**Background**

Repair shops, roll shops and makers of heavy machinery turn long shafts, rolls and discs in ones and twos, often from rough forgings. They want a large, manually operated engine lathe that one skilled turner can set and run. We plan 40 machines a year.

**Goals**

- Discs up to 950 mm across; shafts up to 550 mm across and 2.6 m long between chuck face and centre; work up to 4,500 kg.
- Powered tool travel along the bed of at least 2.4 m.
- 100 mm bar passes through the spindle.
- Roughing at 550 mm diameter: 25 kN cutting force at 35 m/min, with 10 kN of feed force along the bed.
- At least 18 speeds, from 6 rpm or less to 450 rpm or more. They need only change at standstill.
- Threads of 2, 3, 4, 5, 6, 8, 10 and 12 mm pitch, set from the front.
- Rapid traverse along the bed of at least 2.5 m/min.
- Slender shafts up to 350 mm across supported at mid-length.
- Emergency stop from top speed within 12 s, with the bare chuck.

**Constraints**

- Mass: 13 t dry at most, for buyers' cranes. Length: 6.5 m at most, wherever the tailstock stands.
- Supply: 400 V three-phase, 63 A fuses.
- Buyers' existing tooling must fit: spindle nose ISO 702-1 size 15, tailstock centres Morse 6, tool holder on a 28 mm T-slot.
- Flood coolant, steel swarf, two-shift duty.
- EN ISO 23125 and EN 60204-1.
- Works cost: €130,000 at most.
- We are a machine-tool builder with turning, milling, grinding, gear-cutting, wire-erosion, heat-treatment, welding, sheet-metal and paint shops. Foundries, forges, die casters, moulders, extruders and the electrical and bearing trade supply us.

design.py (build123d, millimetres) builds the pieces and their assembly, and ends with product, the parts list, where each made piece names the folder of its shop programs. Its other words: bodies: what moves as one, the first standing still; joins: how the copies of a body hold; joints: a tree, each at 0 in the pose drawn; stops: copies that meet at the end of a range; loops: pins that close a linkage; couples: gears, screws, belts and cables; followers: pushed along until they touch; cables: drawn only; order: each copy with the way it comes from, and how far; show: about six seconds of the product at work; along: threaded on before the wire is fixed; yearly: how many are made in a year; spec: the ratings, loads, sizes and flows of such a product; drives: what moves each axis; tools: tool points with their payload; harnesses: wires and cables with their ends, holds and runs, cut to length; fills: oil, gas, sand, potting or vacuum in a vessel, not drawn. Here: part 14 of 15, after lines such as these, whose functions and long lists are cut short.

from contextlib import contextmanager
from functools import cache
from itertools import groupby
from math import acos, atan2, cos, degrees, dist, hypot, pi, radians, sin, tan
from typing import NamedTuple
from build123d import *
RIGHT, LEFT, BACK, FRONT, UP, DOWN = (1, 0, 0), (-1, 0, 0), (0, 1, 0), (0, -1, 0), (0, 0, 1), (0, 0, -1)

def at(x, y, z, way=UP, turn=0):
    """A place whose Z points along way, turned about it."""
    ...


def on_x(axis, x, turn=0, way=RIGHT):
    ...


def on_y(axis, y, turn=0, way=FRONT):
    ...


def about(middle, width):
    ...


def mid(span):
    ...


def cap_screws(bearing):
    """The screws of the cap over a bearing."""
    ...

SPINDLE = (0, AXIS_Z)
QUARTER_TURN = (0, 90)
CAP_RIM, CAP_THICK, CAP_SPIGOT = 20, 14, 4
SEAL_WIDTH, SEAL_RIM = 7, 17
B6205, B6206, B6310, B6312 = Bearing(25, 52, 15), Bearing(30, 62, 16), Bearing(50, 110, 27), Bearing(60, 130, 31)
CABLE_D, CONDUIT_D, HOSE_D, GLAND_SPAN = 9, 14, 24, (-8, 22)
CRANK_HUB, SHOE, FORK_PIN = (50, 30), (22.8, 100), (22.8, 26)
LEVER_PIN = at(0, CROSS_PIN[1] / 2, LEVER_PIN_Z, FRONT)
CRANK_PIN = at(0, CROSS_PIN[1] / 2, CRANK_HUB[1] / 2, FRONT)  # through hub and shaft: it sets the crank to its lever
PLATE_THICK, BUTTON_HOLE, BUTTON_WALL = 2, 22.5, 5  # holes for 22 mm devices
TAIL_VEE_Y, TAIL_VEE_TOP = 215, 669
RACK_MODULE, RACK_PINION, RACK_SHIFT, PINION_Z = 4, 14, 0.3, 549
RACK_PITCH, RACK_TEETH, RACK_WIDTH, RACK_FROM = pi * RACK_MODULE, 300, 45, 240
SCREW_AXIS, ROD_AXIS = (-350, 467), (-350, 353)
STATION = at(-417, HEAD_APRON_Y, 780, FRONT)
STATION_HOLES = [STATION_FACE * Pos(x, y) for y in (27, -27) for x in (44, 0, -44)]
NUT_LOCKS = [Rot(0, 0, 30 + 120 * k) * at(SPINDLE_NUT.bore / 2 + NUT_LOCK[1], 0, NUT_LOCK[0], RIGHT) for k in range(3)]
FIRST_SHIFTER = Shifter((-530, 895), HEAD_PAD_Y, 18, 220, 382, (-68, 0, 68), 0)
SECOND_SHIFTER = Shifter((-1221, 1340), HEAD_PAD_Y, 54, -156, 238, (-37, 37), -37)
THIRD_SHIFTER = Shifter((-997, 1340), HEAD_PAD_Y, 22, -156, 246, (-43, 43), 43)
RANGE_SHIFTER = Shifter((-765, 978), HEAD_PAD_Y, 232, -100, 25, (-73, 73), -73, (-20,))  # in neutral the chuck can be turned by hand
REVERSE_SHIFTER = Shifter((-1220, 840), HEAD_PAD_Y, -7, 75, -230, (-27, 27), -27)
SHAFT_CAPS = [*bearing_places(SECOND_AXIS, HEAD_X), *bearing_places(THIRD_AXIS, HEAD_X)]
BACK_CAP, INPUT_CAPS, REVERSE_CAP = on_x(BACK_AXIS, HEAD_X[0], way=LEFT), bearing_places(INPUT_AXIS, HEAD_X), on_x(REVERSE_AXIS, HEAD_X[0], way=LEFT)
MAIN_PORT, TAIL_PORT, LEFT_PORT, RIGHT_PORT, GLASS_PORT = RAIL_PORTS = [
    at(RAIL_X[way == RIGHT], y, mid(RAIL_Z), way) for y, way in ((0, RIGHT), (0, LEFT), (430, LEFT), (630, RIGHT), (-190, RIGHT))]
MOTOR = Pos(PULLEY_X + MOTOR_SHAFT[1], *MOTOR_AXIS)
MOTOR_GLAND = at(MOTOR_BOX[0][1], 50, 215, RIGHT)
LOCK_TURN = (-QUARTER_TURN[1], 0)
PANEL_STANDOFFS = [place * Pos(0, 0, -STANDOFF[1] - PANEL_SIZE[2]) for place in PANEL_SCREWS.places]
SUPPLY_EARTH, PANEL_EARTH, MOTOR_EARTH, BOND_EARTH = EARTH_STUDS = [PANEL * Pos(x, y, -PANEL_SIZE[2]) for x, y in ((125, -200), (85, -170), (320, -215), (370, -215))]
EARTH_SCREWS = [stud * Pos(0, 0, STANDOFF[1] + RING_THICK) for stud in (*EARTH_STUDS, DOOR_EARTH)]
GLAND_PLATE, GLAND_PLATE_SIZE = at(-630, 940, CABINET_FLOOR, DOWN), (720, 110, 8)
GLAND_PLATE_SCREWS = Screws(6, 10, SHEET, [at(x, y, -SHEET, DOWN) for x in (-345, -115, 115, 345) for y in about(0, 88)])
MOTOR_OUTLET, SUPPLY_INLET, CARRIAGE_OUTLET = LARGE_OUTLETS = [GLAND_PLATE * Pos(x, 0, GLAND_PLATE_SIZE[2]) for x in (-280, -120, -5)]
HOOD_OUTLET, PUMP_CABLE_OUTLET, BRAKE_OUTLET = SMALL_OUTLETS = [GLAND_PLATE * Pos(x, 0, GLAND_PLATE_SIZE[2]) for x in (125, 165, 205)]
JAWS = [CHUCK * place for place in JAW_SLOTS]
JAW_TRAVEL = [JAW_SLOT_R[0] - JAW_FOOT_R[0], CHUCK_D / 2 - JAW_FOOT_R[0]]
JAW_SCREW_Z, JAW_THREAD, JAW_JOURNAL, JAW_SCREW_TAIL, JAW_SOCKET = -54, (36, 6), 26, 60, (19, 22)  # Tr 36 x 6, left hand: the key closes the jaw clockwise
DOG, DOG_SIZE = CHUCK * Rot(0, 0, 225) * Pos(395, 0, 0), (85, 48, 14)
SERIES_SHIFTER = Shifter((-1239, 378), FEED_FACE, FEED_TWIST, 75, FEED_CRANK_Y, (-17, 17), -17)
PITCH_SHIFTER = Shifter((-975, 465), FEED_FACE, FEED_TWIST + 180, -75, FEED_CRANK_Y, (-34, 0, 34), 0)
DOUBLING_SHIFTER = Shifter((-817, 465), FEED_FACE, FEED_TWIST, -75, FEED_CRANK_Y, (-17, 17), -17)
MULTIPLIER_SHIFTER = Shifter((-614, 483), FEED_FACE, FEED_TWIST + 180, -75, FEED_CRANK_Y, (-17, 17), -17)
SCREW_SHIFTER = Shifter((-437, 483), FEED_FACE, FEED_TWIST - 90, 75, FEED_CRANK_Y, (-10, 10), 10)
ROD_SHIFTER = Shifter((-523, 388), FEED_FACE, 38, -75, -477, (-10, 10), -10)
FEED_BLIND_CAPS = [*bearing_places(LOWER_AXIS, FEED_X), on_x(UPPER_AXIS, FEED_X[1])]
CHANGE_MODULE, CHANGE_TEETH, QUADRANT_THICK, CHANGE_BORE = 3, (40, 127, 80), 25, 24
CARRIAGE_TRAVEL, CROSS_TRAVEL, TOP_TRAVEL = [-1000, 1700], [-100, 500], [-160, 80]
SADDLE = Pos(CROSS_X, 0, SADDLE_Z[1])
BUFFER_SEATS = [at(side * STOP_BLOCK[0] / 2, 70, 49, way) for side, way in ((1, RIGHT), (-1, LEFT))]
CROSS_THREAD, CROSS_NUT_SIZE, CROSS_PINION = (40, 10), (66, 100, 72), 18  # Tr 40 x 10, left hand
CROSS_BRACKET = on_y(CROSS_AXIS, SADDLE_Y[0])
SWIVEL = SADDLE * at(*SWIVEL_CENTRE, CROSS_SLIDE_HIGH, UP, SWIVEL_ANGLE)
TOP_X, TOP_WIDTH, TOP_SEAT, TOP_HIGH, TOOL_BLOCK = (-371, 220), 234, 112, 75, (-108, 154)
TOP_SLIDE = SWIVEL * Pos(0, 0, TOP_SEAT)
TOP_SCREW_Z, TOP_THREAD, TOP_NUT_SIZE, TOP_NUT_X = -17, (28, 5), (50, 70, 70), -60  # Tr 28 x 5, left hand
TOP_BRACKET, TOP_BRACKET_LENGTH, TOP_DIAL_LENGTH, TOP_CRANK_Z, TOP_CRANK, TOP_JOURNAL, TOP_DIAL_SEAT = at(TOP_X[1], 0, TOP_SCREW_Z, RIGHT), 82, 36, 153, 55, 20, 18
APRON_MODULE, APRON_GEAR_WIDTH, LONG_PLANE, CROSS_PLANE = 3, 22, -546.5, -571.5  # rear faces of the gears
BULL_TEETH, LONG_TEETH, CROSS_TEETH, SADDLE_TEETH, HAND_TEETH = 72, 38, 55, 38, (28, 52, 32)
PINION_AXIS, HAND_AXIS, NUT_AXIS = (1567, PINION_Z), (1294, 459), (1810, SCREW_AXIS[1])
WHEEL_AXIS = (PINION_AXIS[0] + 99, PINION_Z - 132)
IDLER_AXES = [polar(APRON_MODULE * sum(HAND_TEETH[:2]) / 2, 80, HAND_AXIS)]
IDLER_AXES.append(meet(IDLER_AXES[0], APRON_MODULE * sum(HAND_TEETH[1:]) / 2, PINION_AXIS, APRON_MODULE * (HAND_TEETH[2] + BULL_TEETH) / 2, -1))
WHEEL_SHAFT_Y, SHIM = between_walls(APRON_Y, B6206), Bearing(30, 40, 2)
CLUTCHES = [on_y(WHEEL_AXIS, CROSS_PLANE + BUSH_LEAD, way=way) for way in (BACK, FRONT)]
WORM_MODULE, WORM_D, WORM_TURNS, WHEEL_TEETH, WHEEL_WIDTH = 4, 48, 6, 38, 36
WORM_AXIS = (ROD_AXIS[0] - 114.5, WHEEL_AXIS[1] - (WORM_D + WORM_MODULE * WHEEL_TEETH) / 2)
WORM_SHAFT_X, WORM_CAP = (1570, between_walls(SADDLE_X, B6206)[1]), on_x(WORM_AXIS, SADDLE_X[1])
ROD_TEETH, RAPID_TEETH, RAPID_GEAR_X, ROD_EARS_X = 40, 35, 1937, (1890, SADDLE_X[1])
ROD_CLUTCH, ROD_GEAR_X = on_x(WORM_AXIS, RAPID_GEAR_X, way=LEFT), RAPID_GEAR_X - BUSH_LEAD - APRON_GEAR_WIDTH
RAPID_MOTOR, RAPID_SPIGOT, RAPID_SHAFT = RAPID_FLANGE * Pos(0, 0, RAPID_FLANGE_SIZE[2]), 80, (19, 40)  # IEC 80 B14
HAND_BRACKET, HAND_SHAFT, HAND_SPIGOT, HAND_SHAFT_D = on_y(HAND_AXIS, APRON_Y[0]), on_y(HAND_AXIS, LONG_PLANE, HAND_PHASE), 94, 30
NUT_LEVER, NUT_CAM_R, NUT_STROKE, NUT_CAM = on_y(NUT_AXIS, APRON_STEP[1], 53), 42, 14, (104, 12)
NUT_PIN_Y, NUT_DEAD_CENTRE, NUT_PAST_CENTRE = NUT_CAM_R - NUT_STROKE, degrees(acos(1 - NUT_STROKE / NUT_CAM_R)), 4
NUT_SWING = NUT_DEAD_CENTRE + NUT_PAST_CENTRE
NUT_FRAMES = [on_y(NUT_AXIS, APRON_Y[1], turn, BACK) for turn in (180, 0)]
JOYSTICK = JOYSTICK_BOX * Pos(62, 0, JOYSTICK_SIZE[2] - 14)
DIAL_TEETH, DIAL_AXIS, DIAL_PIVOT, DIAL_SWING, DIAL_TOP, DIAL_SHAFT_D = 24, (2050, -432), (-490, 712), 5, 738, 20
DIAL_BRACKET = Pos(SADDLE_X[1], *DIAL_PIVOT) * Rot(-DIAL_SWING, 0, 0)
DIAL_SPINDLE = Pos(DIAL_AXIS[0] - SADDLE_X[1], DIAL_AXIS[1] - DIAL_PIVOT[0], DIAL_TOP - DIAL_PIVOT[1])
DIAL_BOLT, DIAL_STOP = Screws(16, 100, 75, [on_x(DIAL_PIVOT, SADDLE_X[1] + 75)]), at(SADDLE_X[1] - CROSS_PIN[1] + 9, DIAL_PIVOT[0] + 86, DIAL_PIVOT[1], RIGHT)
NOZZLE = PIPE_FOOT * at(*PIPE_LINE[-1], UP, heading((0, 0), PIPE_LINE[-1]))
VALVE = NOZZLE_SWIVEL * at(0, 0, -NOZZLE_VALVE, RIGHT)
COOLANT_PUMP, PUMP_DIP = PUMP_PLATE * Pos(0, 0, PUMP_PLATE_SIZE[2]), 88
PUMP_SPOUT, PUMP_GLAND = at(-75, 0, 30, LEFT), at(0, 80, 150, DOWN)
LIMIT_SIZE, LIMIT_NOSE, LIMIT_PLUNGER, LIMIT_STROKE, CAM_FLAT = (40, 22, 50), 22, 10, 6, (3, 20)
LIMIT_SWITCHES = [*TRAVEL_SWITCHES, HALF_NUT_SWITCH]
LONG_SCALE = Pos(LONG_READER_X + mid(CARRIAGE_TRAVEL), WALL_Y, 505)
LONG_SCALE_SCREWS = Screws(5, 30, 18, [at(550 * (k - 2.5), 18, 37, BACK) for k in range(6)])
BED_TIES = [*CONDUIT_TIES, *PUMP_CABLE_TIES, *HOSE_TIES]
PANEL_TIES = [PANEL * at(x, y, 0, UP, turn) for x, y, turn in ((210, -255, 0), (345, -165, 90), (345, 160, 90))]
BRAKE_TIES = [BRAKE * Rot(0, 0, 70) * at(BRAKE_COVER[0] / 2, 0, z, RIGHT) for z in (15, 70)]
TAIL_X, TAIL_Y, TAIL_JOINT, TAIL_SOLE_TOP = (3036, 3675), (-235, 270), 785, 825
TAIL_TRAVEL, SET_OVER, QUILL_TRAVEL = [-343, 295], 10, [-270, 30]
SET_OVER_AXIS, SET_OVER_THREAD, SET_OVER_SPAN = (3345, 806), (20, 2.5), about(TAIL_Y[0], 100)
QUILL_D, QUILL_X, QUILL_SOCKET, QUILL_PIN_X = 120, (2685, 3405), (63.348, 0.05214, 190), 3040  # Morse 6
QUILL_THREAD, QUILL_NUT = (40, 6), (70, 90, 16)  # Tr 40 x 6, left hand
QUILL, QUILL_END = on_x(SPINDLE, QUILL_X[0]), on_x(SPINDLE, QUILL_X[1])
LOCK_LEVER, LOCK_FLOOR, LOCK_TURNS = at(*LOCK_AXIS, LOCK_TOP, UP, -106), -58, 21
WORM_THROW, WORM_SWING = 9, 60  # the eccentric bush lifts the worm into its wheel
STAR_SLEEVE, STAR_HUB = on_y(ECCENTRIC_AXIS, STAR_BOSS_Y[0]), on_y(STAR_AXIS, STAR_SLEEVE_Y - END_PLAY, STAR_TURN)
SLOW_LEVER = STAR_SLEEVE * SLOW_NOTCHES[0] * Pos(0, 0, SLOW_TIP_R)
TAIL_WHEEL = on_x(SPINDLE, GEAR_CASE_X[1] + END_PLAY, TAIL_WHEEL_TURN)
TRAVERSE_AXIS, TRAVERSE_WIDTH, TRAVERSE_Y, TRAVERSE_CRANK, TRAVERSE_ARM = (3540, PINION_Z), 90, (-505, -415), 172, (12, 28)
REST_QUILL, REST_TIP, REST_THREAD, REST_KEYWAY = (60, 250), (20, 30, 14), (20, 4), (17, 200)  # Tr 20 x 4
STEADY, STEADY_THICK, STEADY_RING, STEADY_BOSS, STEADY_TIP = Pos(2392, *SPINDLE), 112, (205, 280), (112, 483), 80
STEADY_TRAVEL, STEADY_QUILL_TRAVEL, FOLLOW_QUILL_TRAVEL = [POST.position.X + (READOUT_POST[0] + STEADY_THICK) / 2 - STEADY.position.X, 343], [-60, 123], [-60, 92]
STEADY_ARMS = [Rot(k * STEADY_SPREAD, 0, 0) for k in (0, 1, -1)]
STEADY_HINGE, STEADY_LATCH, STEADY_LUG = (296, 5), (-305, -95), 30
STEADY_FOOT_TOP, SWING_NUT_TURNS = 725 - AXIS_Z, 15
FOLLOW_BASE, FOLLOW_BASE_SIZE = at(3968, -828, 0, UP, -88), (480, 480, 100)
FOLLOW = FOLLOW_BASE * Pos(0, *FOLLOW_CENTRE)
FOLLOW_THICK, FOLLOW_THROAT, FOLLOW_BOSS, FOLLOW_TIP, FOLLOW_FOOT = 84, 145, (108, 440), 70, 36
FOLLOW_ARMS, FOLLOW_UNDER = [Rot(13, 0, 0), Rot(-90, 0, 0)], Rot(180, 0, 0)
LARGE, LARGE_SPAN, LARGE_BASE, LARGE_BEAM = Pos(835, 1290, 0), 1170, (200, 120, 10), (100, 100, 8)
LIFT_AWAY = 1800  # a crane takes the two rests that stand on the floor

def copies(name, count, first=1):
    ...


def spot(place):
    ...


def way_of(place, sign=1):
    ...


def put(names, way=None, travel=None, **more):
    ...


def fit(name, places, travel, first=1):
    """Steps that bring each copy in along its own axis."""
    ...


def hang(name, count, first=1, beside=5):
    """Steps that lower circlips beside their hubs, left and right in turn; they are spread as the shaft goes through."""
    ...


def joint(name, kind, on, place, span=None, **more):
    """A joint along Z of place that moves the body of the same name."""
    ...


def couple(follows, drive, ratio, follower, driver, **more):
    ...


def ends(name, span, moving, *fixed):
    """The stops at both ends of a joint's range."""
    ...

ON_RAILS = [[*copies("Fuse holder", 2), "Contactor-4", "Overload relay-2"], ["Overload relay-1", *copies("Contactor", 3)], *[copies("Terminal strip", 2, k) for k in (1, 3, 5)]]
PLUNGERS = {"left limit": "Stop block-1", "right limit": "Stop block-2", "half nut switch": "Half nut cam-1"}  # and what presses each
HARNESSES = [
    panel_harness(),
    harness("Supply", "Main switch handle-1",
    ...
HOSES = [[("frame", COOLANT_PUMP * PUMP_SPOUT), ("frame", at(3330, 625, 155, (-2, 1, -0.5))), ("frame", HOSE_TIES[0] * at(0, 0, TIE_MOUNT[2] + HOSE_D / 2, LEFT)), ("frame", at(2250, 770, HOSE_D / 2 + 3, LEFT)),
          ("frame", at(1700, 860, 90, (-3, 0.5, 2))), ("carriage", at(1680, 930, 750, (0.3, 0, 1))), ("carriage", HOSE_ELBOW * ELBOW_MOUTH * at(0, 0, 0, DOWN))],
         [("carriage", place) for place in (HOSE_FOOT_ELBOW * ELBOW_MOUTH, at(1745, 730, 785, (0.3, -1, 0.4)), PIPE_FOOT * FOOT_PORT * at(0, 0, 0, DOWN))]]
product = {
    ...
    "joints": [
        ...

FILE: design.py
        joint("worm wheel", "hinge", "carriage", on_y(WHEEL_AXIS, WHEEL_SHAFT_Y[1])),
        joint("worm", "hinge", "carriage", on_x(WORM_AXIS, WORM_SHAFT_X[0])),
        joint("rapid motor", "hinge", "carriage", RAPID_MOTOR),
        joint("rod gear", "hinge", "carriage", on_x(ROD_AXIS, ROD_GEAR_X)),
        joint("inner hand idler", "hinge", "carriage", on_y(IDLER_AXES[1], LONG_PLANE)),
        joint("outer hand idler", "hinge", "carriage", on_y(IDLER_AXES[0], LONG_PLANE)),
        joint("handwheel", "hinge", "carriage", HAND_BRACKET),
        joint("cross idler", "hinge", "carriage", on_y(PINION_AXIS, CROSS_PLANE)),
        joint("cross clutch", "hinge", "carriage", CLUTCHES[1]),
        joint("cross slide", "slide", "carriage", SADDLE * at(0, 0, 0, BACK), CROSS_TRAVEL),
        joint("cross screw", "hinge", "carriage", CROSS_BRACKET, [-360 * end / CROSS_THREAD[1] for end in CROSS_TRAVEL[::-1]]),
        joint("swivel", "hinge", "cross slide", SWIVEL, holds_by=["Swivel bolt-1", "Cross slide-1"]),
        joint("top slide", "slide", "swivel", TOP_SLIDE * TOP_BRACKET, TOP_TRAVEL),
        joint("top screw", "hinge", "swivel", TOP_SLIDE * TOP_BRACKET, [360 * end / TOP_THREAD[1] for end in TOP_TRAVEL]),
        joint("joystick", "ball", "carriage", JOYSTICK, (-15, 15), holds_by=["Joystick-1", "Joystick box-1"]),
        joint("dial bracket", "hinge", "carriage", DIAL_BOLT.places[0], (0, DIAL_SWING), holds_by=["Screw M16x100-5", "Threading dial bracket-1"]),
        joint("threading dial", "hinge", "dial bracket", DIAL_BRACKET * DIAL_SPINDLE),
        joint("coolant valve", "hinge", "carriage", NOZZLE * VALVE, QUARTER_TURN, holds_by=["Coolant valve handle-1", "Coolant nozzle-1"]),
        *[joint(name, "slide", "carriage", place, (-LIMIT_STROKE, 0)) for name, place in zip(PLUNGERS, LIMIT_SWITCHES)],
        joint("steady front quill", "slide", "steady", STEADY * STEADY_ARMS[1] * Pos(0, 0, STEADY_BOSS[1]), STEADY_QUILL_TRAVEL),
        joint("steady front screw", "hinge", "steady", STEADY * STEADY_ARMS[1] * Pos(0, 0, STEADY_BOSS[1]), [-360 * end / REST_THREAD[1] for end in STEADY_QUILL_TRAVEL[::-1]]),
        joint("steady rear quill", "slide", "steady", STEADY * STEADY_ARMS[2] * Pos(0, 0, STEADY_BOSS[1]), STEADY_QUILL_TRAVEL),
        joint("steady rear screw", "hinge", "steady", STEADY * STEADY_ARMS[2] * Pos(0, 0, STEADY_BOSS[1]), [-360 * end / REST_THREAD[1] for end in STEADY_QUILL_TRAVEL[::-1]]),
        joint("steady top quill", "slide", "steady cap", STEADY * Pos(0, 0, STEADY_BOSS[1]), STEADY_QUILL_TRAVEL),
        joint("steady top screw", "hinge", "steady cap", STEADY * Pos(0, 0, STEADY_BOSS[1]), [-360 * end / REST_THREAD[1] for end in STEADY_QUILL_TRAVEL[::-1]]),
        joint("steady", "slide", "frame", at(STEADY.position.X, TAIL_VEE_Y, TAIL_VEE_TOP, RIGHT), STEADY_TRAVEL, holds_by=["Clamp plate-1", "Bed-1"]),
        joint("swing nut", "screw", "swing bolt", STEADY * Pos(0, STEADY_LATCH[0], STEADY_LUG), (0, 360 * SWING_NUT_TURNS), pitch=2.5, comes_out=True),
        joint("swing bolt", "hinge", "steady", STEADY * on_x(STEADY_LATCH, 0), (0, 113), after={"swing nut": 1800}, holds_by="hand"),
        joint("steady cap", "hinge", "steady", STEADY * on_x(STEADY_HINGE, 0, way=LEFT), (0, 134), after={"swing nut": 1800, "swing bolt": 90}, holds_by="hand"),
        joint("tailstock", "slide", "frame", at(mid(TAIL_X), TAIL_VEE_Y, TAIL_VEE_TOP, RIGHT), TAIL_TRAVEL, holds_by=["Clamp plate-2", "Bed-1"]),
        joint("traverse crank", "hinge", "tailstock", on_y(TRAVERSE_AXIS, TRAVERSE_Y[0] - 2)),
        joint("set over", "slide", "tailstock", on_y(SET_OVER_AXIS, TAIL_Y[0]), (-SET_OVER, SET_OVER)),
        joint("set over screw", "hinge", "set over", on_y(SET_OVER_AXIS, TAIL_Y[0]), about(0, 720 * SET_OVER / SET_OVER_THREAD[1])),
        joint("quill", "slide", "set over", QUILL_END, QUILL_TRAVEL),
        joint("quill screw", "hinge", "set over", TAIL_WHEEL, [360 * end / QUILL_THREAD[1] for end in QUILL_TRAVEL]),
        joint("quill lock", "screw", "set over", LOCK_LEVER, (0, 360 * LOCK_TURNS), pitch=2, comes_out=True),
        joint("slow feed", "hinge", "set over", STAR_SLEEVE, (-WORM_SWING, 0), after={"slow feed lever": 1080}, holds_by=["Slow feed lever-1", "Worm sleeve-1"]),
        joint("slow feed lever", "screw", "slow feed", SLOW_LEVER, (0, 360 * 8), pitch=2, comes_out=True),
        joint("star wheel", "hinge", "slow feed", STAR_HUB),
        joint("follow rest", "slide", "frame", FOLLOW_BASE, (0, LIFT_AWAY), loose=True),
        joint("follow top quill", "slide", "follow rest", FOLLOW * FOLLOW_ARMS[0] * Pos(0, 0, FOLLOW_BOSS[1]), FOLLOW_QUILL_TRAVEL),
        joint("follow top screw", "hinge", "follow rest", FOLLOW * FOLLOW_ARMS[0] * Pos(0, 0, FOLLOW_BOSS[1]), [-360 * end / REST_THREAD[1] for end in FOLLOW_QUILL_TRAVEL[::-1]]),
        joint("follow back quill", "slide", "follow rest", FOLLOW * FOLLOW_ARMS[1] * Pos(0, 0, FOLLOW_BOSS[1]), FOLLOW_QUILL_TRAVEL),
        joint("follow back screw", "hinge", "follow rest", FOLLOW * FOLLOW_ARMS[1] * Pos(0, 0, FOLLOW_BOSS[1]), [-360 * end / REST_THREAD[1] for end in FOLLOW_QUILL_TRAVEL[::-1]]),
        joint("large steady", "slide", "frame", LARGE, (0, LIFT_AWAY), loose=True),
    ],
    "stops": [
        *ends("range lever", RANGE_SHIFTER.notches, "Stop pin-1", "Headstock-1"),
        *ends("first speed lever", FIRST_SHIFTER.notches, "Stop pin-2", "Headstock-1"),
        *ends("second speed lever", SECOND_SHIFTER.notches, "Stop pin-3", "Headstock-1"),
        *ends("third speed lever", THIRD_SHIFTER.notches, "Stop pin-4", "Headstock-1"),
        *ends("reverse lever", REVERSE_SHIFTER.notches, "Stop pin-5", "Headstock-1"),
        *[{"joint": "carriage", "at": end, "between": [f"Keeper plate-{k + 3}", f"Buffer-{k + 1}"]} for k, end in enumerate(CARRIAGE_TRAVEL)],
        {"joint": "jaw 1", "at": JAW_TRAVEL[0], "between": ["Chuck jaw-1", "Chuck body-1"]},
        {"joint": "jaw 2", "at": JAW_TRAVEL[0], "between": ["Chuck jaw-2", "Chuck body-1"]},
        {"joint": "jaw 3", "at": JAW_TRAVEL[0], "between": ["Chuck jaw-3", "Chuck body-1"]},
        {"joint": "jaw 4", "at": JAW_TRAVEL[0], "between": ["Chuck jaw-4", "Chuck body-1"]},
        *ends("series lever", SERIES_SHIFTER.notches, "Stop pin-6", "Feed box cover-1"),
        *ends("pitch lever", PITCH_SHIFTER.notches, "Stop pin-7", "Feed box cover-1"),
        *ends("doubling lever", DOUBLING_SHIFTER.notches, "Stop pin-8", "Feed box cover-1"),
        *ends("multiplier lever", MULTIPLIER_SHIFTER.notches, "Stop pin-9", "Feed box cover-1"),
        *ends("screw lever", SCREW_SHIFTER.notches, "Stop pin-10", "Feed box cover-1"),
        *ends("rod lever", ROD_SHIFTER.notches, "Stop pin-11", "Feed box cover-1"),
        *ends("door lock", LOCK_TURN, "Door lock cam-1", "Door lock-1"),
        *ends("main switch", QUARTER_TURN, "Main switch handle-1", "Main switch-1"),
        *ends("coolant valve", QUARTER_TURN, "Coolant valve handle-1", "Coolant nozzle-1"),
        *ends("half nut lever", (0, NUT_SWING), "Stop pin-12", "Apron-1"),
        *ends("cross slide", CROSS_TRAVEL, "Cross nut-1", "Saddle-1", "End washer-4"),
        *ends("top slide", TOP_TRAVEL, "Top nut-1", "Swivel-1"),
        *ends("dial bracket", (0, DIAL_SWING), "Threading dial bracket-1", "Lever pin-26"),
        *ends("steady front quill", STEADY_QUILL_TRAVEL, "Rest quill-1", "Screw M12x35-11", "Screw M12x35-11"),
        *ends("steady rear quill", STEADY_QUILL_TRAVEL, "Rest quill-2", "Screw M12x35-12", "Screw M12x35-12"),
        *ends("steady top quill", STEADY_QUILL_TRAVEL, "Rest quill-3", "Screw M12x35-13", "Screw M12x35-13"),
        {"joint": "tailstock", "at": TAIL_TRAVEL[1], "between": ["Tailstock base-1", "Screw M16x35-15"]},
        *ends("set over", (-SET_OVER, SET_OVER), "Tailstock body-1", "Tailstock stud-1"),
        *ends("quill", QUILL_TRAVEL, "Quill-1", "Quill key screw-1"),
        *ends("slow feed", (-WORM_SWING, 0), "Slow feed lever-1", "Worm sleeve-1"),
        *ends("follow top quill", FOLLOW_QUILL_TRAVEL, "Rest quill-4", "Screw M12x35-14", "Rest screw-4"),
        *ends("follow back quill", FOLLOW_QUILL_TRAVEL, "Rest quill-5", "Screw M12x35-15", "Rest screw-5"),
    ],
    "couples": [
        couple("reverse cluster", "reverse lever", REVERSE_SHIFTER.ratio, "Reverse cluster-1", "Shift shoe-1"),
        couple("first cluster", "first speed lever", FIRST_SHIFTER.ratio, "First cluster-1", "Shift shoe-2"),
        couple("range cluster", "range fork", 1, "Range cluster-1", "Range fork-1"),
        couple("back shaft", "spindle", -42 / 58, "Range cluster-1", "Fast gear-1"),
        couple("third shaft", "back shaft", -55 / 45, "Third cluster-1", "Back gear 55-1"),
        couple("second shaft", "third shaft", -70 / 20, "Second shaft-1", "Second cluster-1"),
        couple("input shaft", "second shaft", -64 / 24, "Input gear 24-1", "First cluster-1"),
        couple("tumbler", "spindle", -70 / 40, "Tumbler gear-1", "Backward feed gear-1"),
        couple("reverse shaft", "tumbler", -40 / 70, "Reverse cluster-1", "Tumbler gear-1"),
        couple("second cluster", "second speed lever", SECOND_SHIFTER.ratio, "Second cluster-1", "Shift shoe-3"),
        couple("third cluster", "third speed lever", THIRD_SHIFTER.ratio, "Third cluster-1", "Shift shoe-4"),
        {"follows": "main motor", "drive": "input shaft", "between": ["Motor pulley-1", "Input pulley-1"], "belt": "Belt-1"},
        couple("gear pump", "input shaft", -1, "Pump gear-1", "Pump driver-1"),
        couple("jaw 1", "jaw screw 1", JAW_THREAD[1] / 360, "Chuck jaw-1", "Jaw screw-1", left=True),
        couple("jaw 2", "jaw screw 2", JAW_THREAD[1] / 360, "Chuck jaw-2", "Jaw screw-2", left=True),
        couple("jaw 3", "jaw screw 3", JAW_THREAD[1] / 360, "Chuck jaw-3", "Jaw screw-3", left=True),
        couple("jaw 4", "jaw screw 4", JAW_THREAD[1] / 360, "Chuck jaw-4", "Jaw screw-4", left=True),
        couple("series cluster", "series lever", SERIES_SHIFTER.ratio, "Series cluster-1", "Shift shoe-5"),
        couple("pitch cluster", "pitch lever", PITCH_SHIFTER.ratio, "Pitch cluster-1", "Shift shoe-6"),
        couple("doubling cluster", "doubling lever", DOUBLING_SHIFTER.ratio, "Doubling cluster-1", "Shift shoe-7"),
        couple("multiplier cluster", "multiplier lever", MULTIPLIER_SHIFTER.ratio, "Multiplier cluster-1", "Shift shoe-8"),
        couple("screw cluster", "screw lever", SCREW_SHIFTER.ratio, "Screw cluster-1", "Shift shoe-9"),
        couple("rod cluster", "rod lever", ROD_SHIFTER.ratio, "Rod cluster-1", "Shift shoe-10"),
        couple("pitch shaft", "feed input", -1, "Series cluster-1", "Feed gear 45-2"),
        couple("cone shaft", "pitch shaft", -54 / 36, "Pitch gear 36-1", "Pitch cluster-1"),
        couple("multiplier shaft", "cone shaft", -1, "Doubling cluster-1", "Feed gear 45-1"),
        couple("selector shaft", "multiplier shaft", -30 / 60, "Multiplier gear 60-1", "Multiplier cluster-1"),
        couple("lead screw", "selector shaft", -1, "Feed gear 45-4", "Screw cluster-1"),
        couple("rod idler", "selector shaft", -40 / 50, "Rod idler-1", "Rod driver 40-1"),
        couple("change idler", "reverse shaft", -CHANGE_TEETH[0] / CHANGE_TEETH[1], "Change gear 127-1", "Change gear 40-1"),
        couple("feed input", "change idler", -CHANGE_TEETH[1] / CHANGE_TEETH[2], "Change gear 80-1", "Change gear 127-1"),
        couple("rack pinion", "carriage", 360 / (RACK_PITCH * RACK_PINION), "Rack pinion-1", "Rack-1"),
        couple("worm wheel", "rack pinion", -BULL_TEETH / LONG_TEETH, "Long feed gear-1", "Apron bull gear-1"),
        couple("worm", "worm wheel", -WHEEL_TEETH, "Worm shaft-1", "Worm wheel-1"),
        couple("rapid motor", "worm", -ROD_TEETH / RAPID_TEETH, "Rapid pinion-1", "Worm shaft gear-1"),
        couple("rod gear", "worm", -1, "Rod gear-1", "Rod clutch gear-1"),
        couple("feed rod", "rod gear", 1, "Feed rod-1", "Rod gear-1"),
        couple("inner hand idler", "rack pinion", -BULL_TEETH / HAND_TEETH[2], "Inner hand idler-1", "Apron bull gear-1"),
        couple("outer hand idler", "inner hand idler", -HAND_TEETH[2] / HAND_TEETH[1], "Outer hand idler-1", "Inner hand idler-1"),
        couple("handwheel", "outer hand idler", -HAND_TEETH[1] / HAND_TEETH[0], "Handwheel shaft-1", "Outer hand idler-1"),
        couple("cross slide", "cross screw", -CROSS_THREAD[1] / 360, "Cross nut-1", "Cross screw-1", left=True),
        couple("saddle gear", "cross screw", -CROSS_PINION / SADDLE_TEETH, "Saddle gear-1", "Cross screw-1"),
        couple("cross idler", "saddle gear", -SADDLE_TEETH / CROSS_TEETH, "Cross idler-1", "Saddle gear-1"),
        couple("cross clutch", "cross idler", -1, "Cross feed gear-1", "Cross idler-1"),
        couple("top slide", "top screw", TOP_THREAD[1] / 360, "Top nut-1", "Top screw-1", left=True),
        couple("steady front quill", "steady front screw", -REST_THREAD[1] / 360, "Rest quill-1", "Rest screw-1"),
        couple("steady rear quill", "steady rear screw", -REST_THREAD[1] / 360, "Rest quill-2", "Rest screw-2"),
        couple("steady top quill", "steady top screw", -REST_THREAD[1] / 360, "Rest quill-3", "Rest screw-3"),
        couple("traverse crank", "tailstock", 360 / (RACK_PITCH * RACK_PINION), "Traverse pinion-1", "Rack-1"),
        couple("set over", "set over screw", SET_OVER_THREAD[1] / 360, "Tailstock base-1", "Set over screw-1"),
        couple("quill", "quill screw", QUILL_THREAD[1] / 360, "Quill nut-1", "Quill screw-1", left=True),
        couple("follow top quill", "follow top screw", -REST_THREAD[1] / 360, "Rest quill-4", "Rest screw-4"),
        couple("follow back quill", "follow back screw", -REST_THREAD[1] / 360, "Rest quill-5", "Rest screw-5"),
    ],
    "followers": [
        {"joint": "feed pump", "between": ["Pump plunger-1", "Pump eccentric-1"], "toward": 1},
        {"joint": "range detent", "between": ["Detent ball-1", "Headstock-1"], "toward": -1},
        {"joint": "first speed detent", "between": ["Detent ball-2", "Headstock-1"], "toward": -1},
        {"joint": "second speed detent", "between": ["Detent ball-3", "Headstock-1"], "toward": -1},
        {"joint": "third speed detent", "between": ["Detent ball-4", "Headstock-1"], "toward": -1},
        {"joint": "reverse detent", "between": ["Detent ball-5", "Headstock-1"], "toward": -1},
        {"joint": "series detent", "between": ["Detent ball-6", "Feed box cover-1"], "toward": -1},
        {"joint": "pitch detent", "between": ["Detent ball-7", "Feed box cover-1"], "toward": -1},
        {"joint": "doubling detent", "between": ["Detent ball-8", "Feed box cover-1"], "toward": -1},
        {"joint": "multiplier detent", "between": ["Detent ball-9", "Feed box cover-1"], "toward": -1},
        {"joint": "screw detent", "between": ["Detent ball-10", "Feed box cover-1"], "toward": -1},
        {"joint": "rod detent", "between": ["Detent ball-11", "Feed box cover-1"], "toward": -1},
        {"joint": "half nut detent", "between": ["Detent ball-12", "Apron-1"], "toward": -1},
        *[{"joint": name, "between": [f"Limit switch plunger-{k + 1}", cam], "toward": 1} for k, (name, cam) in enumerate(PLUNGERS.items())],
    ],
    "loops": [{"between": ["range fork", "range lever"], "type": "slot", "at": spot(RANGE_SHIFTER.shoe_place * Pos(0, 0, -FORK_PIN[1] / 2)), "axis": FRONT, "along": UP},
              *[{"between": ["half nut lever", nut], "type": "slot", "at": spot(frame * Pos(0, NUT_CAM_R, -NUT_CAM[1] / 2)), "axis": FRONT,
                 "along": way_of(frame * Rot(0, 0, NUT_DEAD_CENTRE) * at(0, 0, 0, RIGHT))} for nut, frame in zip(("upper half nut", "lower half nut"), NUT_FRAMES)]],
    # The spindle's figures hold for the step that is engaged, 88 rpm; the lowest steps give 9500 N m. The carriage's are those of the rapid traverse; the feed rod gives 11.8 kN.
    # The rod clutch and the lengthwise clutch are closed. With the cross clutch closed instead of the latter, the same motor and rod drive the cross slide, at 1 m a minute and with 7.6 kN.
    "drives": [
        {"joint": "spindle", "by": ["Main motor-1", "Main motor shaft-1"], "rated": 2100, "peak": 4200, "speed": 530, "brake": True},
        {"joint": "carriage", "by": ["Rapid motor-1", "Rapid motor shaft-1"], "rated": 7000, "peak": 14000, "speed": 50, "brake": False},
    ],
    "tools": [{"on": "Chuck body-1", "at": [0, *SPINDLE], "payload_kg": 2500}, {"on": "Quill-1", "at": [QUILL_X[0], *SPINDLE], "payload_kg": 2500},
              {"on": "Top slide-1", "at": spot(TOP_SLIDE * Pos(mid((TOP_X[0], TOOL_BLOCK[0])), 0, TOOL_BLOCK[1])), "payload_kg": 60}],
    "fills": [{"in": "Headstock-1", "of": "mineral oil", "litres": 70}, {"in": "Feed box-1", "of": "mineral oil", "litres": 8}, {"in": "Apron-1", "of": "mineral oil", "litres": 12}],
    "harnesses": HARNESSES,
    "cables": [{"d": HOSE_D, "finish": "grey rubber", "through": [(body, spot(place), way_of(place)) for body, place in hose]} for hose in HOSES],
    "order": [
        # Bed
        put(["Bed-1"]),
        put([*copies("Levelling screw", 8), *copies("Levelling screw", 2, 11)], UP, 140),
        put(copies("Levelling screw", 2, 9), path=[[0, 0, 90], [0, -120, 0]]),
        put([*copies("Front strainer", 2)], UP, 40),
        put([*copies("Rear strainer", 3)], UP, 40),
        put(["Pump plate-1"], UP, 40),
        put(["Coolant pump-1"], UP, 120),
        put([*copies("Cap screw", 4)], UP, 38),
        put(["Rack-1"], FRONT, 120),
        put([*copies("Screw M12x55", 14)], FRONT, 77),
        put(copies("Stop block", 2), BACK, 120),
        put(copies("Screw M12x55", 4, 15), BACK, 120),
        *fit("Buffer", BUFFER_SEATS, 20),
        put(["Long scale-1"], BACK, 120),
        *fit("Scale screw", LONG_SCALE_SCREWS.on(LONG_SCALE).places, 60, 13),
        *fit("Tie mount", BED_TIES, 20, 6),
        *fit("Cable gland", [COOLANT_PUMP * PUMP_GLAND], 20, 5),
        # Headstock
        put([*copies("Dowel 16x100", 2)], UP, 110),
        put(["Headstock-1"], UP, 100),
        put(copies("Headstock bolt", 8), UP, 820),
        {"group": "reverse lever crank", "steps": [
            put(["Short crank-1"]),
            put(["Shift shoe-1"], BACK, 30),
        ]},
        put(["@reverse lever crank"], UP, 700),
        put(["Bearing 6312 inner ring-2", "Bearing 6312 outer ring-2"], LEFT, 900),
        put(["Bearing 22215 inner ring-1", "Bearing 22215 outer ring-1"], LEFT, 400),
        {"group": "range cluster", "steps": [
            put(["Range cluster-1"]),
            put(["Range fork-1"], path=[[0, -100, -100]]),
        ]},
        put(["@range cluster"], path=[[150, 0, 0], [0, 0, 700]]),
        put(["Fork rod-1"], LEFT, 1150),
        {"group": "range lever crank", "steps": [
            put(["Range crank-1"]),
            put(["Fork pin-1"], BACK, 30),
        ]},
        put(["@range lever crank"], UP, 700),
        {"group": "first speed lever crank", "steps": [
            put(["First speed crank-1"]),
            put(["Shift shoe-2"], BACK, 30),
        ]},
        put(["@first speed lever crank"], UP, 700),
        put(["Short lever shaft-1"], FRONT, 150),
        *fit("Lever pin", [REVERSE_SHIFTER.crank_place * CRANK_PIN], 55, 14),
        put(["Range lever shaft-1"], FRONT, 400),
        *fit("Lever pin", [RANGE_SHIFTER.crank_place * CRANK_PIN], 55, 15),
        put(["Speed lever shaft-1"], BACK, 1250),
        put(["Lever pin-16"], RIGHT, 55),
        put(["Bearing 6206 inner ring-1", "Bearing 6206 outer ring-1"], LEFT, 260),
        put(["Reverse cluster-1"], UP, 700),
        put(["Reverse shaft-1"], LEFT, 260),
        put(["Bearing 6206 inner ring-2", "Bearing 6206 outer ring-2"], LEFT, 120),
        put(["Reverse shaft cap-1"], LEFT, 100),
        put([*copies("Cap screw", 4, 5)], LEFT, 38),
        {"group": "tumbler", "steps": [
            put(["Tumbler gear-1"]),
            put(["Idler bush-1"], RIGHT, 40),
        ]},
        put(["@tumbler"], path=[[0, 9, 9], [0, 0, 600]]),
        put(["Idler stud-1"], RIGHT, 50),
        put(["Screw M16x55-1"], RIGHT, 81),
        *[put([f"Bearing 6012 inner ring-{k}", f"Bearing 6012 outer ring-{k}"], way, 600) for k, way in enumerate((RIGHT, LEFT, LEFT), 1)],
        put(["Gear pump-1", "Gear pump shaft-1"], path=[[-70, 0, 0], [0, 0, 450]]),
        put(copies("Screw M8x25", 2), UP, 100),
        put(copies("Pipe union", 2), path=[[-20, 0, 0], [0, 0, 420]]),
        {"group": "suction pipe", "steps": [put(["Suction pipe-1"]), put(["Suction strainer-1"], FRONT, 20)]},
        put(["@suction pipe"], path=[[-30, 0, 0], [0, 0, 760]]),
        put(["Back gear 80-1"], UP, 700),
        put(["Circlip 72-1"], path=[[10, 0, 0], [0, 0, 600]]),
        put(["Back gear 55-1"], UP, 700),
        put(["Circlip 72-2"], path=[[2, 0, 0], [0, 0, 600]]),
        *hang("Circlip 92", 2, beside=2),
        put(["Back shaft-1"], LEFT, 1300),
        put(["Bearing 6312 inner ring-1", "Bearing 6312 outer ring-1"], LEFT, 200),
        put([*copies("Set screw M8", 2, 1)], UP, 16),
        put(["First cluster-1"], UP, 600),
        put(["Second gear 40-1"], UP, 600),
        *hang("Circlip 72", 2, 3, beside=2),
        *hang("Circlip 60", 2),
        put(["Second shaft-1"], LEFT, 1300),
        put(["Bearing 6310 inner ring-1", "Bearing 6310 outer ring-1"], LEFT, 200),
        put(["Bearing 6310 inner ring-2", "Bearing 6310 outer ring-2"], RIGHT, 200),
        put(["Set screw M8-3"], UP, 16),
        put(["Key 6x18-1"], UP, 20),
        put(["Pump gear-1"], RIGHT, 30),
        put(["Pump driver-1"], path=[[0, -6, 13], [0, 0, 400]]),
        put(["Input gear 30-1"], path=[[0, 16, 12], [0, 0, 400]]),
        put(["Input gear 24-1"], path=[[0, 16, 12], [0, 0, 400]]),
        put(["Input gear 38-1"], path=[[0, 16, 12], [0, 0, 400]]),
        *hang("Circlip 60", 10, 3),
        put(["Input shaft-1"], LEFT, 1300),
        put(["Bearing 6310 inner ring-3", "Bearing 6310 outer ring-3"], LEFT, 200),

        put(["Bearing 6310 inner ring-4", "Bearing 6310 outer ring-4"], RIGHT, 200),
        put([*copies("Set screw M8", 4, 4)], UP, 16),
        put(["Second cluster-1"], path=[[0, -16, 12], [0, 0, 450]]),
        put(["Third cluster-1"], path=[[0, 12, 16], [0, 0, 450]]),
        *hang("Circlip 60", 2, 13),
        put(["Third shaft-1"], RIGHT, 1300),
        put(["Bearing 6310 inner ring-5", "Bearing 6310 outer ring-5"], LEFT, 200),
        put(["Bearing 6310 inner ring-6", "Bearing 6310 outer ring-6"], RIGHT, 200),
        *fit("Shaft cap", SHAFT_CAPS, 30),
        *fit("Cap screw", cap_screws(B6310).on(*SHAFT_CAPS).places, 38, 9),
        put(["Back shaft cap-1"], LEFT, 30),
        *fit("Cap screw", cap_screws(B6312).on(BACK_CAP).places, 38, 25),
        put(["Input shaft cap-1"], LEFT, 180),
        put([*copies("Cap screw", 4, 29)], LEFT, 38),
        put(["Brake flange-1"], RIGHT, 120),
        put([*copies("Cap screw", 4, 33)], RIGHT, 38),
        *fit("Input seal", [cap * Pos(0, 0, CAP_THICK - SEAL_WIDTH) for cap in INPUT_CAPS], 150),
        put(["Key 14x63-1"], UP, 20),
        put(["Brake body-1", "Brake hub-1"], RIGHT, 100),
        put([*copies("Screw M6x80", 4)], RIGHT, 96),
        put(["Brake cover-1"], RIGHT, 100),
        put([*copies("Screw M6x80", 3, 5)], RIGHT, 106),
        # Spindle
        put(["Bull gear-1"], UP, 560),
        put(["Fast gear-1"], path=[[0, -16, 12], [0, 0, 450]]),
        put(["Forward feed gear-1"], path=[[0, 4, 14], [0, 0, 450]]),
        put(["Backward feed gear-1"], path=[[0, -5, 14], [0, 0, 450]]),
        {"group": "spindle", "steps": [
            put(["Spindle-1"]),
            put(["Nose cap-1"], LEFT, 1400),
            put(["Main bearing inner ring-1", "Main bearing outer ring-1"], LEFT, 1350),
            put(["Main bearing spacer-1"], LEFT, 1300),
            put(["Main bearing inner ring-2", "Main bearing outer ring-2"], LEFT, 1250),
            put(["Spindle nut-1"], LEFT, 1200),
            *fit("Set screw M8", [on_x(SPINDLE, 0) * place for place in NUT_LOCKS], 35, 20),
            put(["Key 45x110-1"], UP, 20),
            put(["Key 45x110-2"], UP, 20),
            put(["Key 10x20-1"], UP, 20),
            put(["Key 10x20-2"], UP, 20),
        ]},
        put(["@spindle"], RIGHT, 1400),
        put([*copies("Screw M10x25", 8)], RIGHT, 55),
        put(["Tail bearing inner ring-1", "Tail bearing outer ring-1"], LEFT, 260),
        put(["Tail cap-1"], LEFT, 220),
        put([*copies("Cap screw", 6, 37)], LEFT, 38),
        put(["Tail seal-1"], LEFT, 100),
        # Oil circuit
        {"group": "oil rail", "steps": [
            put(["Oil rail-1"]),
            put(["Set screw M8-23"], BACK, 20),
            put(["Oil filter-1"], LEFT, 20),
            *fit("Tube union", RAIL_PORTS, 20),
            put(["Tail bearing tube-1", "Spray tube-1"], LEFT, 15),
            put(["Main bearing tube-1", "Spray tube-2"], RIGHT, 15),
        ]},
        put(["@oil rail"], UP, 80),
        put(copies("Screw M8x25", 2, 29), UP, 60),
        put(["Pipe union-3"], LEFT, 20),
        put(["Pressure pipe-1"], LEFT, 12),
        put(["Sight glass tube-1"], path=[[12, 0, 0], [0, 20, 0], [0, 0, 160]]),
        # Headstock controls and lid
        {"group": "second speed lever crank", "steps": [
            put(["Long crank-1"]),
            put(["Shift shoe-3"], BACK, 30),
        ]},
        put(["@second speed lever crank"], UP, 320),
        put(["Speed lever shaft-2"], BACK, 1250),
        *fit("Lever pin", [SECOND_SHIFTER.crank_place * CRANK_PIN], 55, 17),
        {"group": "third speed lever crank", "steps": [
            put(["Long crank-2"]),
            put(["Shift shoe-4"], BACK, 30),
        ]},
        put(["@third speed lever crank"], UP, 320),
        put(["Speed lever shaft-3"], BACK, 1250),
        *fit("Lever pin", [THIRD_SHIFTER.crank_place * CRANK_PIN], 55, 18),
        {"group": "range lever", "steps": [
            put(["Range selector-1"]),
            put(["Stop pin-1"], BACK, 20),
        ]},
        put(["@range lever"], FRONT, 60),
        *fit("Lever pin", [RANGE_SHIFTER.place * LEVER_PIN], 66),
        put(["Detent-1", "Detent ball-1"], FRONT, 70),
        put([*copies("Knob", 2)], FRONT, 20),
        {"group": "first speed lever", "steps": [
            put(["Long lever-1"]),
            put(["Stop pin-2"], BACK, 20),
        ]},
        put(["@first speed lever"], FRONT, 60),
        *fit("Lever pin", [FIRST_SHIFTER.place * LEVER_PIN], 66, 2),
        put(["Detent-2", "Detent ball-2"], FRONT, 70),
        put(["Knob-3"], FRONT, 20),
        {"group": "second speed lever", "steps": [
            put(["Long lever-2"]),
            put(["Stop pin-3"], BACK, 20),
        ]},
        put(["@second speed lever"], FRONT, 60),
        *fit("Lever pin", [SECOND_SHIFTER.place * LEVER_PIN], 66, 3),
        put(["Detent-3", "Detent ball-3"], FRONT, 70),
        put(["Knob-4"], FRONT, 20),
        {"group": "third speed lever", "steps": [
            put(["Long lever-3"]),
            put(["Stop pin-4"], BACK, 20),
        ]},
        put(["@third speed lever"], FRONT, 60),
        *fit("Lever pin", [THIRD_SHIFTER.place * LEVER_PIN], 66, 4),
        put(["Detent-4", "Detent ball-4"], FRONT, 70),
        put(["Knob-5"], FRONT, 20),
        {"group": "reverse lever", "steps": [
            put(["Long lever-4"]),
            put(["Stop pin-5"], BACK, 20),
        ]},
        put(["@reverse lever"], FRONT, 60),
        *fit("Lever pin", [REVERSE_SHIFTER.place * LEVER_PIN], 250, 5),
        put(["Detent-5", "Detent ball-5"], FRONT, 70),
        put(["Knob-6"], FRONT, 20),
        put(["Lid gasket-1"], UP, 30),
        put(["Headstock lid-1"], UP, 100),
        put([*copies("Screw M10x55", 8)], UP, 120),
        put([*copies("Eye bolt", 2)], UP, 40),
        put(["Filler cap-1"], UP, 30),
        put([*copies("Sight glass", 2)], FRONT, 30),
        put(["Drain plug-1"], LEFT, 30),
        put(["Speed chart-1"], FRONT, 12),
        put(["Thread chart-1"], FRONT, 12),
        put(["Rating plate-1"], FRONT, 12),
        put([*copies("Plate screw", 10)], FRONT, 12),
        put(["Cable gland-1"], BACK, 20),
        *fit("Tie mount", BRAKE_TIES, 20, 24),
        put(["Conduit gland-2"], FRONT, 20),
        # Main drive and cabinet
        put([*copies("Stud M20x200", 4)], UP, 60),
        put([*copies("Nut M20", 4)], UP, 130),
        put(["Motor plate-1"], UP, 110),
        put([*copies("Nut M20", 4, 5)], UP, 90),
        put(["Main motor-1", "Main motor shaft-1"], path=[[0, 0, 75], [0, 450, 0]]),
        put([*copies("Screw M12x55", 4, 20)], UP, 56),
        put(["Belt guard plate-1"], LEFT, 220),
        put([*copies("Cap screw", 5, 43)], LEFT, 38),
        put(["Key 14x63-2"], UP, 20),
        put(["Key 14x63-3"], UP, 20),
        put(["Motor pulley-1"], LEFT, 130),
        put(["Large end washer-1"], LEFT, 20),
        put(["Screw M10x25-9"], LEFT, 45),
        put(["Input pulley-1"], LEFT, 130),
        put(["Large end washer-2"], LEFT, 20),
        put(["Screw M10x25-10"], LEFT, 45),
        put(["Belt-1"], in_place="wound"),
        put(["Belt guard-1"], LEFT, 260),
        put([*copies("Cover screw", 6)], LEFT, 26),
        {"group": "cabinet", "steps": [
            put(["Cabinet-1"]),
            put(copies("Cabinet corner", 4), BACK, 200),
            put([*copies("Hinge pin half", 2)], LEFT, 30),
            *fit("Standoff", PANEL_STANDOFFS, -20),
            put(["Gland plate-1"], DOWN, 20),
            *fit("Cover screw", GLAND_PLATE_SCREWS.on(GLAND_PLATE).places, 20, 31),
            *fit("Large gland", LARGE_OUTLETS, 20),
            *fit("Cable gland", SMALL_OUTLETS, 20, 2),
        ]},
        put(["@cabinet"], BACK, 100),
        put([*copies("Screw M10x25", 4, 11)], BACK, 45),
        put(["Conduit gland-3"], BACK, 220),
        {"group": "panel", "steps": [
            put(["Mounting plate-1"]),
            *fit("Standoff", EARTH_STUDS, -20, 7),
            *fit("Cover screw", EARTH_SCREWS[:-1], 20, 22),
            *fit("Tie mount", PANEL_TIES, 20, 21),
            *[put([name], BACK, 20) for name in (*copies("Wiring duct", 5), *copies("DIN rail", 4))],
            put(copies("Plate screw", 18, 28), BACK, 80),
            *[put([name], BACK, 100) for names in ON_RAILS[:-1] for name in names],
            put(["Spindle starter-1", "Control transformer-1"], BACK, 100),
            put(copies("Screw M6x20", 4, 18), BACK, 150),
            put(copies("Cover screw", 4, 27), BACK, 150),
        ]},
        put(["@panel"], BACK, 220),
        put(copies("Cover screw", 6, 16), BACK, 220),
        put(["Main switch-1"], path=[[30, 0, 0], [0, 220, 0]]),
        put(copies("Plate screw", 4, 46), LEFT, 20),
        put(["Main switch handle-1"], LEFT, 50),
        *fit("Large gland", [MOTOR * MOTOR_GLAND], 20, 4),
        {"group": "button station", "steps": [
            put(["Button station-1"]),
            *fit("Push button", [STATION * hole for hole in STATION_HOLES[:-1]], 55),
            *fit("Button nut", [place * Pos(0, 0, -BUTTON_WALL - 6) for place in [STATION * hole for hole in STATION_HOLES[:-1]]], -45),
            *fit("Emergency stop button", [STATION * STATION_HOLES[-1]], 55),
            *fit("Button nut", [STATION * STATION_HOLES[-1] * Pos(0, 0, -BUTTON_WALL - 6)], -45, 6),
            put(["Conduit gland-1"], RIGHT, 20),
        ]},
        put(["@button station"], FRONT, 60),
        put([*copies("Screw M6x80", 2, 8)], FRONT, 96),
        # Chuck
        put(["Drive button-1"], RIGHT, 40),
        {"group": "chuck", "steps": [
            put(["Chuck body-1"]),
            *fit("Jaw screw", [jaw * at(0, 0, 0, RIGHT) for jaw in JAWS], 400),
            put(copies("Jaw thrust block", 4), LEFT, 200),
            put([*copies("Screw M10x55", 8, 9)], LEFT, 95),
            *fit("Chuck jaw", [jaw * at(0, 0, 0, RIGHT) for jaw in JAWS], 400),
            put(["T nut-1"], way_of(DOG * at(0, 0, 0, RIGHT)), 130),
        ]},
        put(["@chuck"], RIGHT, 120),
        put([*copies("Chuck bolt", 8)], RIGHT, 200),
        put(["Driving dog-1"], RIGHT, 30),
        put(["Washer M20-1"], RIGHT, 60),
        put(["Bolt M20x50-1"], RIGHT, 70),
        # Feed box
        put(copies("Dowel 12x40", 2), FRONT, 30),
        put(["Feed box-1"], FRONT, 100),
        put([*copies("Screw M16x55", 8, 2)], FRONT, 81),
        put(["Plunger pump-1", "Pump plunger-1"], FRONT, 220),
        put(copies("Screw M6x20", 2, 22), FRONT, 60),
        put(["Tube union-6"], FRONT, 20),
        put(["Short drip tube-1"], RIGHT, 1100),
        put(["Tube tee-1"], path=[[20, 0, 0], [0, 0, -60], [0, -220, 0]]),
        put(["Long drip tube-1"], RIGHT, 900),
        put(copies("Drain plug", 2, 2), RIGHT, 30),
        put(["Bearing 6205 inner ring-1", "Bearing 6205 outer ring-1"], RIGHT, 520),
        put(["Feed gear 45-4"], FRONT, 380),
        put(["Output shaft-1"], RIGHT, 520),
        put(["Bearing 6205 inner ring-2", "Bearing 6205 outer ring-2"], RIGHT, 120),
        put(["Bearing 6205 inner ring-3", "Bearing 6205 outer ring-3"], RIGHT, 520),
        put(["Rod cluster-1"], FRONT, 380),
        put(["Output shaft-2"], RIGHT, 520),
        put(["Bearing 6205 inner ring-4", "Bearing 6205 outer ring-4"], RIGHT, 120),
        put(["Set screw M6-1"], UP, 16),
        put(["Pitch gear 54-1"], path=[[0, -60, 0], [0, 0, -30], [0, -250, 0]]),
        put(["Pitch gear 36-1"], path=[[0, -60, 0], [0, 0, -30], [0, -250, 0]]),
        put(["Feed gear 45-3"], path=[[0, -60, 0], [0, 0, -30], [0, -250, 0]]),
        put(["Feed gear 45-1"], path=[[0, -60, 0], [0, 0, -30], [0, -250, 0]]),
        put(["Feed gear 30-1"], path=[[0, -60, 0], [0, 0, -30], [0, -250, 0]]),
        put(["Cone shaft-1"], LEFT, 680),
        put(["Bearing 6205 inner ring-5", "Bearing 6205 outer ring-5"], LEFT, 260),
        put(["Bearing 6205 inner ring-6", "Bearing 6205 outer ring-6"], RIGHT, 540),
        put([*copies("Set screw M6", 5, 2)], UP, 16),
        put(["Bearing spacer-1"], LEFT, 260),
        put(["Bearing spacer-2"], RIGHT, 540),
        put(["Bearing 6205 inner ring-7", "Bearing 6205 outer ring-7"], LEFT, 260),
        put(["Feed gear 45-2"], path=[[0, -60, 0], [0, 0, -30], [0, -250, 0]]),
        put(["Series gear 50-1"], path=[[0, -60, 0], [0, 0, -30], [0, -250, 0]]),
        put(["Feed input shaft-1"], LEFT, 260),
        put(["Bearing 6205 inner ring-8", "Bearing 6205 outer ring-8"], LEFT, 120),
        put([*copies("Set screw M6", 2, 7)], UP, 16),
        put(["Bearing 6205 inner ring-9", "Bearing 6205 outer ring-9"], RIGHT, 520),
        put(["Multiplier gear 60-1"], path=[[0, -60, 0], [0, 0, -30], [0, -250, 0]]),
        put(["Feed gear 30-2"], path=[[0, -60, 0], [0, 0, -30], [0, -250, 0]]),
        put(["Rod driver 40-1"], path=[[0, -60, 0], [0, 0, -30], [0, -250, 0]]),
        put(["Screw cluster-1"], path=[[0, -8, 6], [0, -52, 0], [0, 0, -30], [0, -250, 0]]),
        put(["Selector shaft-1"], RIGHT, 520),
        put(["Bearing 6205 inner ring-10", "Bearing 6205 outer ring-10"], RIGHT, 60),
        put([*copies("Set screw M6", 3, 9)], UP, 16),
        put(["Series cluster-1"], path=[[0, -2, -16], [0, -300, 0]]),
        put(["Pitch cluster-1"], path=[[0, -2, -16], [0, -300, 0]]),
        put(["Pump eccentric-1"], FRONT, 300),
        put(["Pitch shaft-1"], LEFT, 500),
        put(["Set screw M6-13"], UP, 16),
        put(["Bearing 6205 inner ring-11", "Bearing 6205 outer ring-11"], LEFT, 60),
        put(["Bearing 6205 inner ring-12", "Bearing 6205 outer ring-12"], RIGHT, 700),
        put(["Bearing spacer-3"], RIGHT, 700),
        put(["Bearing 6205 inner ring-13", "Bearing 6205 outer ring-13"], RIGHT, 700),
        put(["Doubling cluster-1"], path=[[0, -2, -16], [0, -300, 0]]),
        put(["Multiplier cluster-1"], path=[[0, -2, -16], [0, -300, 0]]),
        {"group": "rod idler hub", "steps": [
            put(["Rod idler hub-1"]),
            {"group": "rod idler", "steps": [
                put(["Rod idler-1"]),
                put(["Rod idler bush-1"], RIGHT, 40),
            ]},
            put(["@rod idler"], LEFT, 40),
            put(["Rod idler ring-1"], LEFT, 20),
        ]},
        put(["@rod idler hub"], path=[[0, -2, -16], [0, -300, 0]]),
        put(["Multiplier shaft-1"], RIGHT, 700),
        put(["Bearing 6205 inner ring-14", "Bearing 6205 outer ring-14"], RIGHT, 60),
        put(["Set screw M6-12"], UP, 16),
        *fit("Feed box cap", FEED_BLIND_CAPS, 30),
        *fit("Cap screw", cap_screws(B6205).on(*FEED_BLIND_CAPS).places, 38, 48),
        put(["Feed input cap-1"], LEFT, 100),
        put([*copies("Cap screw", 4, 60)], LEFT, 38),
        put([*copies("Output shaft cap", 2)], RIGHT, 100),
        put([*copies("Cap screw", 8, 64)], RIGHT, 38),
        put([*copies("Output seal", 2)], RIGHT, 100),
        {"group": "feed box cover", "steps": [
            put(["Feed box cover-1"]),
            put([*copies("Index plate", 5)], FRONT, 8),
            put([*copies("Plate screw", 10, 11)], FRONT, 10),
            put(["Short lever shaft-2"], FRONT, 200),
            {"group": "series lever crank", "steps": [
                put(["Short crank-2"]),
                put(["Shift shoe-5"], BACK, 30),
            ]},
            put(["@series lever crank"], BACK, 60),
            *fit("Lever pin", [SERIES_SHIFTER.crank_place * CRANK_PIN], 55, 19),
            {"group": "series lever", "steps": [
                put(["Short lever-1"]),
                put(["Stop pin-6"], BACK, 20),
            ]},
            put(["@series lever"], FRONT, 60),
            *fit("Lever pin", [SERIES_SHIFTER.place * LEVER_PIN], 66, 6),
            put(["Detent-6", "Detent ball-6"], FRONT, 70),
            put(["Knob-7"], FRONT, 20),
            put(["Short lever shaft-3"], FRONT, 200),
            {"group": "pitch lever crank", "steps": [
                put(["Short crank-3"]),
                put(["Shift shoe-6"], BACK, 30),
            ]},
            put(["@pitch lever crank"], BACK, 60),
            *fit("Lever pin", [PITCH_SHIFTER.crank_place * CRANK_PIN], 55, 20),
            {"group": "pitch lever", "steps": [
                put(["Pitch dial-1"]),
                put(["Stop pin-7"], BACK, 20),
            ]},
            put(["@pitch lever"], FRONT, 60),
            *fit("Lever pin", [PITCH_SHIFTER.place * LEVER_PIN], 140, 7),
            put(["Detent-7", "Detent ball-7"], FRONT, 70),
            put(["Knob-8"], FRONT, 20),
            put(["Short lever shaft-4"], FRONT, 200),
            {"group": "doubling lever crank", "steps": [
                put(["Short crank-4"]),
                put(["Shift shoe-7"], BACK, 30),
            ]},
            put(["@doubling lever crank"], BACK, 60),
            *fit("Lever pin", [DOUBLING_SHIFTER.crank_place * CRANK_PIN], -55, 21),
            {"group": "doubling lever", "steps": [
                put(["Short lever-2"]),
                put(["Stop pin-8"], BACK, 20),
            ]},
            put(["@doubling lever"], FRONT, 60),
            *fit("Lever pin", [DOUBLING_SHIFTER.place * LEVER_PIN], 66, 8),
            put(["Detent-8", "Detent ball-8"], FRONT, 70),
            put(["Knob-9"], FRONT, 20),
            put(["Short lever shaft-5"], FRONT, 200),
            {"group": "multiplier lever crank", "steps": [
                put(["Short crank-5"]),
                put(["Shift shoe-8"], BACK, 30),
            ]},
            put(["@multiplier lever crank"], BACK, 60),
            *fit("Lever pin", [MULTIPLIER_SHIFTER.crank_place * CRANK_PIN], 55, 22),
            {"group": "multiplier lever", "steps": [
                put(["Short lever-3"]),
                put(["Stop pin-9"], BACK, 20),
            ]},
            put(["@multiplier lever"], FRONT, 60),
            *fit("Lever pin", [MULTIPLIER_SHIFTER.place * LEVER_PIN], 66, 9),
            put(["Detent-9", "Detent ball-9"], FRONT, 70),
            put(["Knob-10"], FRONT, 20),
            put(["Short lever shaft-6"], FRONT, 200),
            {"group": "screw lever crank", "steps": [
                put(["Short crank-6"]),
                put(["Shift shoe-9"], BACK, 30),
            ]},
            put(["@screw lever crank"], BACK, 60),
            *fit("Lever pin", [SCREW_SHIFTER.crank_place * CRANK_PIN], 55, 23),
            {"group": "screw lever", "steps": [
                put(["Short lever-4"]),
                put(["Stop pin-10"], BACK, 20),
            ]},
            put(["@screw lever"], FRONT, 60),
            *fit("Lever pin", [SCREW_SHIFTER.place * LEVER_PIN], 66, 10),
            put(["Detent-10", "Detent ball-10"], FRONT, 70),
            put(["Knob-11"], FRONT, 20),
            put(["Rod lever shaft-1"], FRONT, 200),
            {"group": "rod lever crank", "steps": [
                put(["Short crank-7"]),
                put(["Shift shoe-10"], BACK, 30),
            ]},
            put(["@rod lever crank"], BACK, 60),
            *fit("Lever pin", [ROD_SHIFTER.crank_place * CRANK_PIN], 55, 24),
            {"group": "rod lever", "steps": [
                put(["Short lever-5"]),
                put(["Stop pin-11"], BACK, 20),
            ]},
            put(["@rod lever"], FRONT, 60),
            *fit("Lever pin", [ROD_SHIFTER.place * LEVER_PIN], 66, 11),
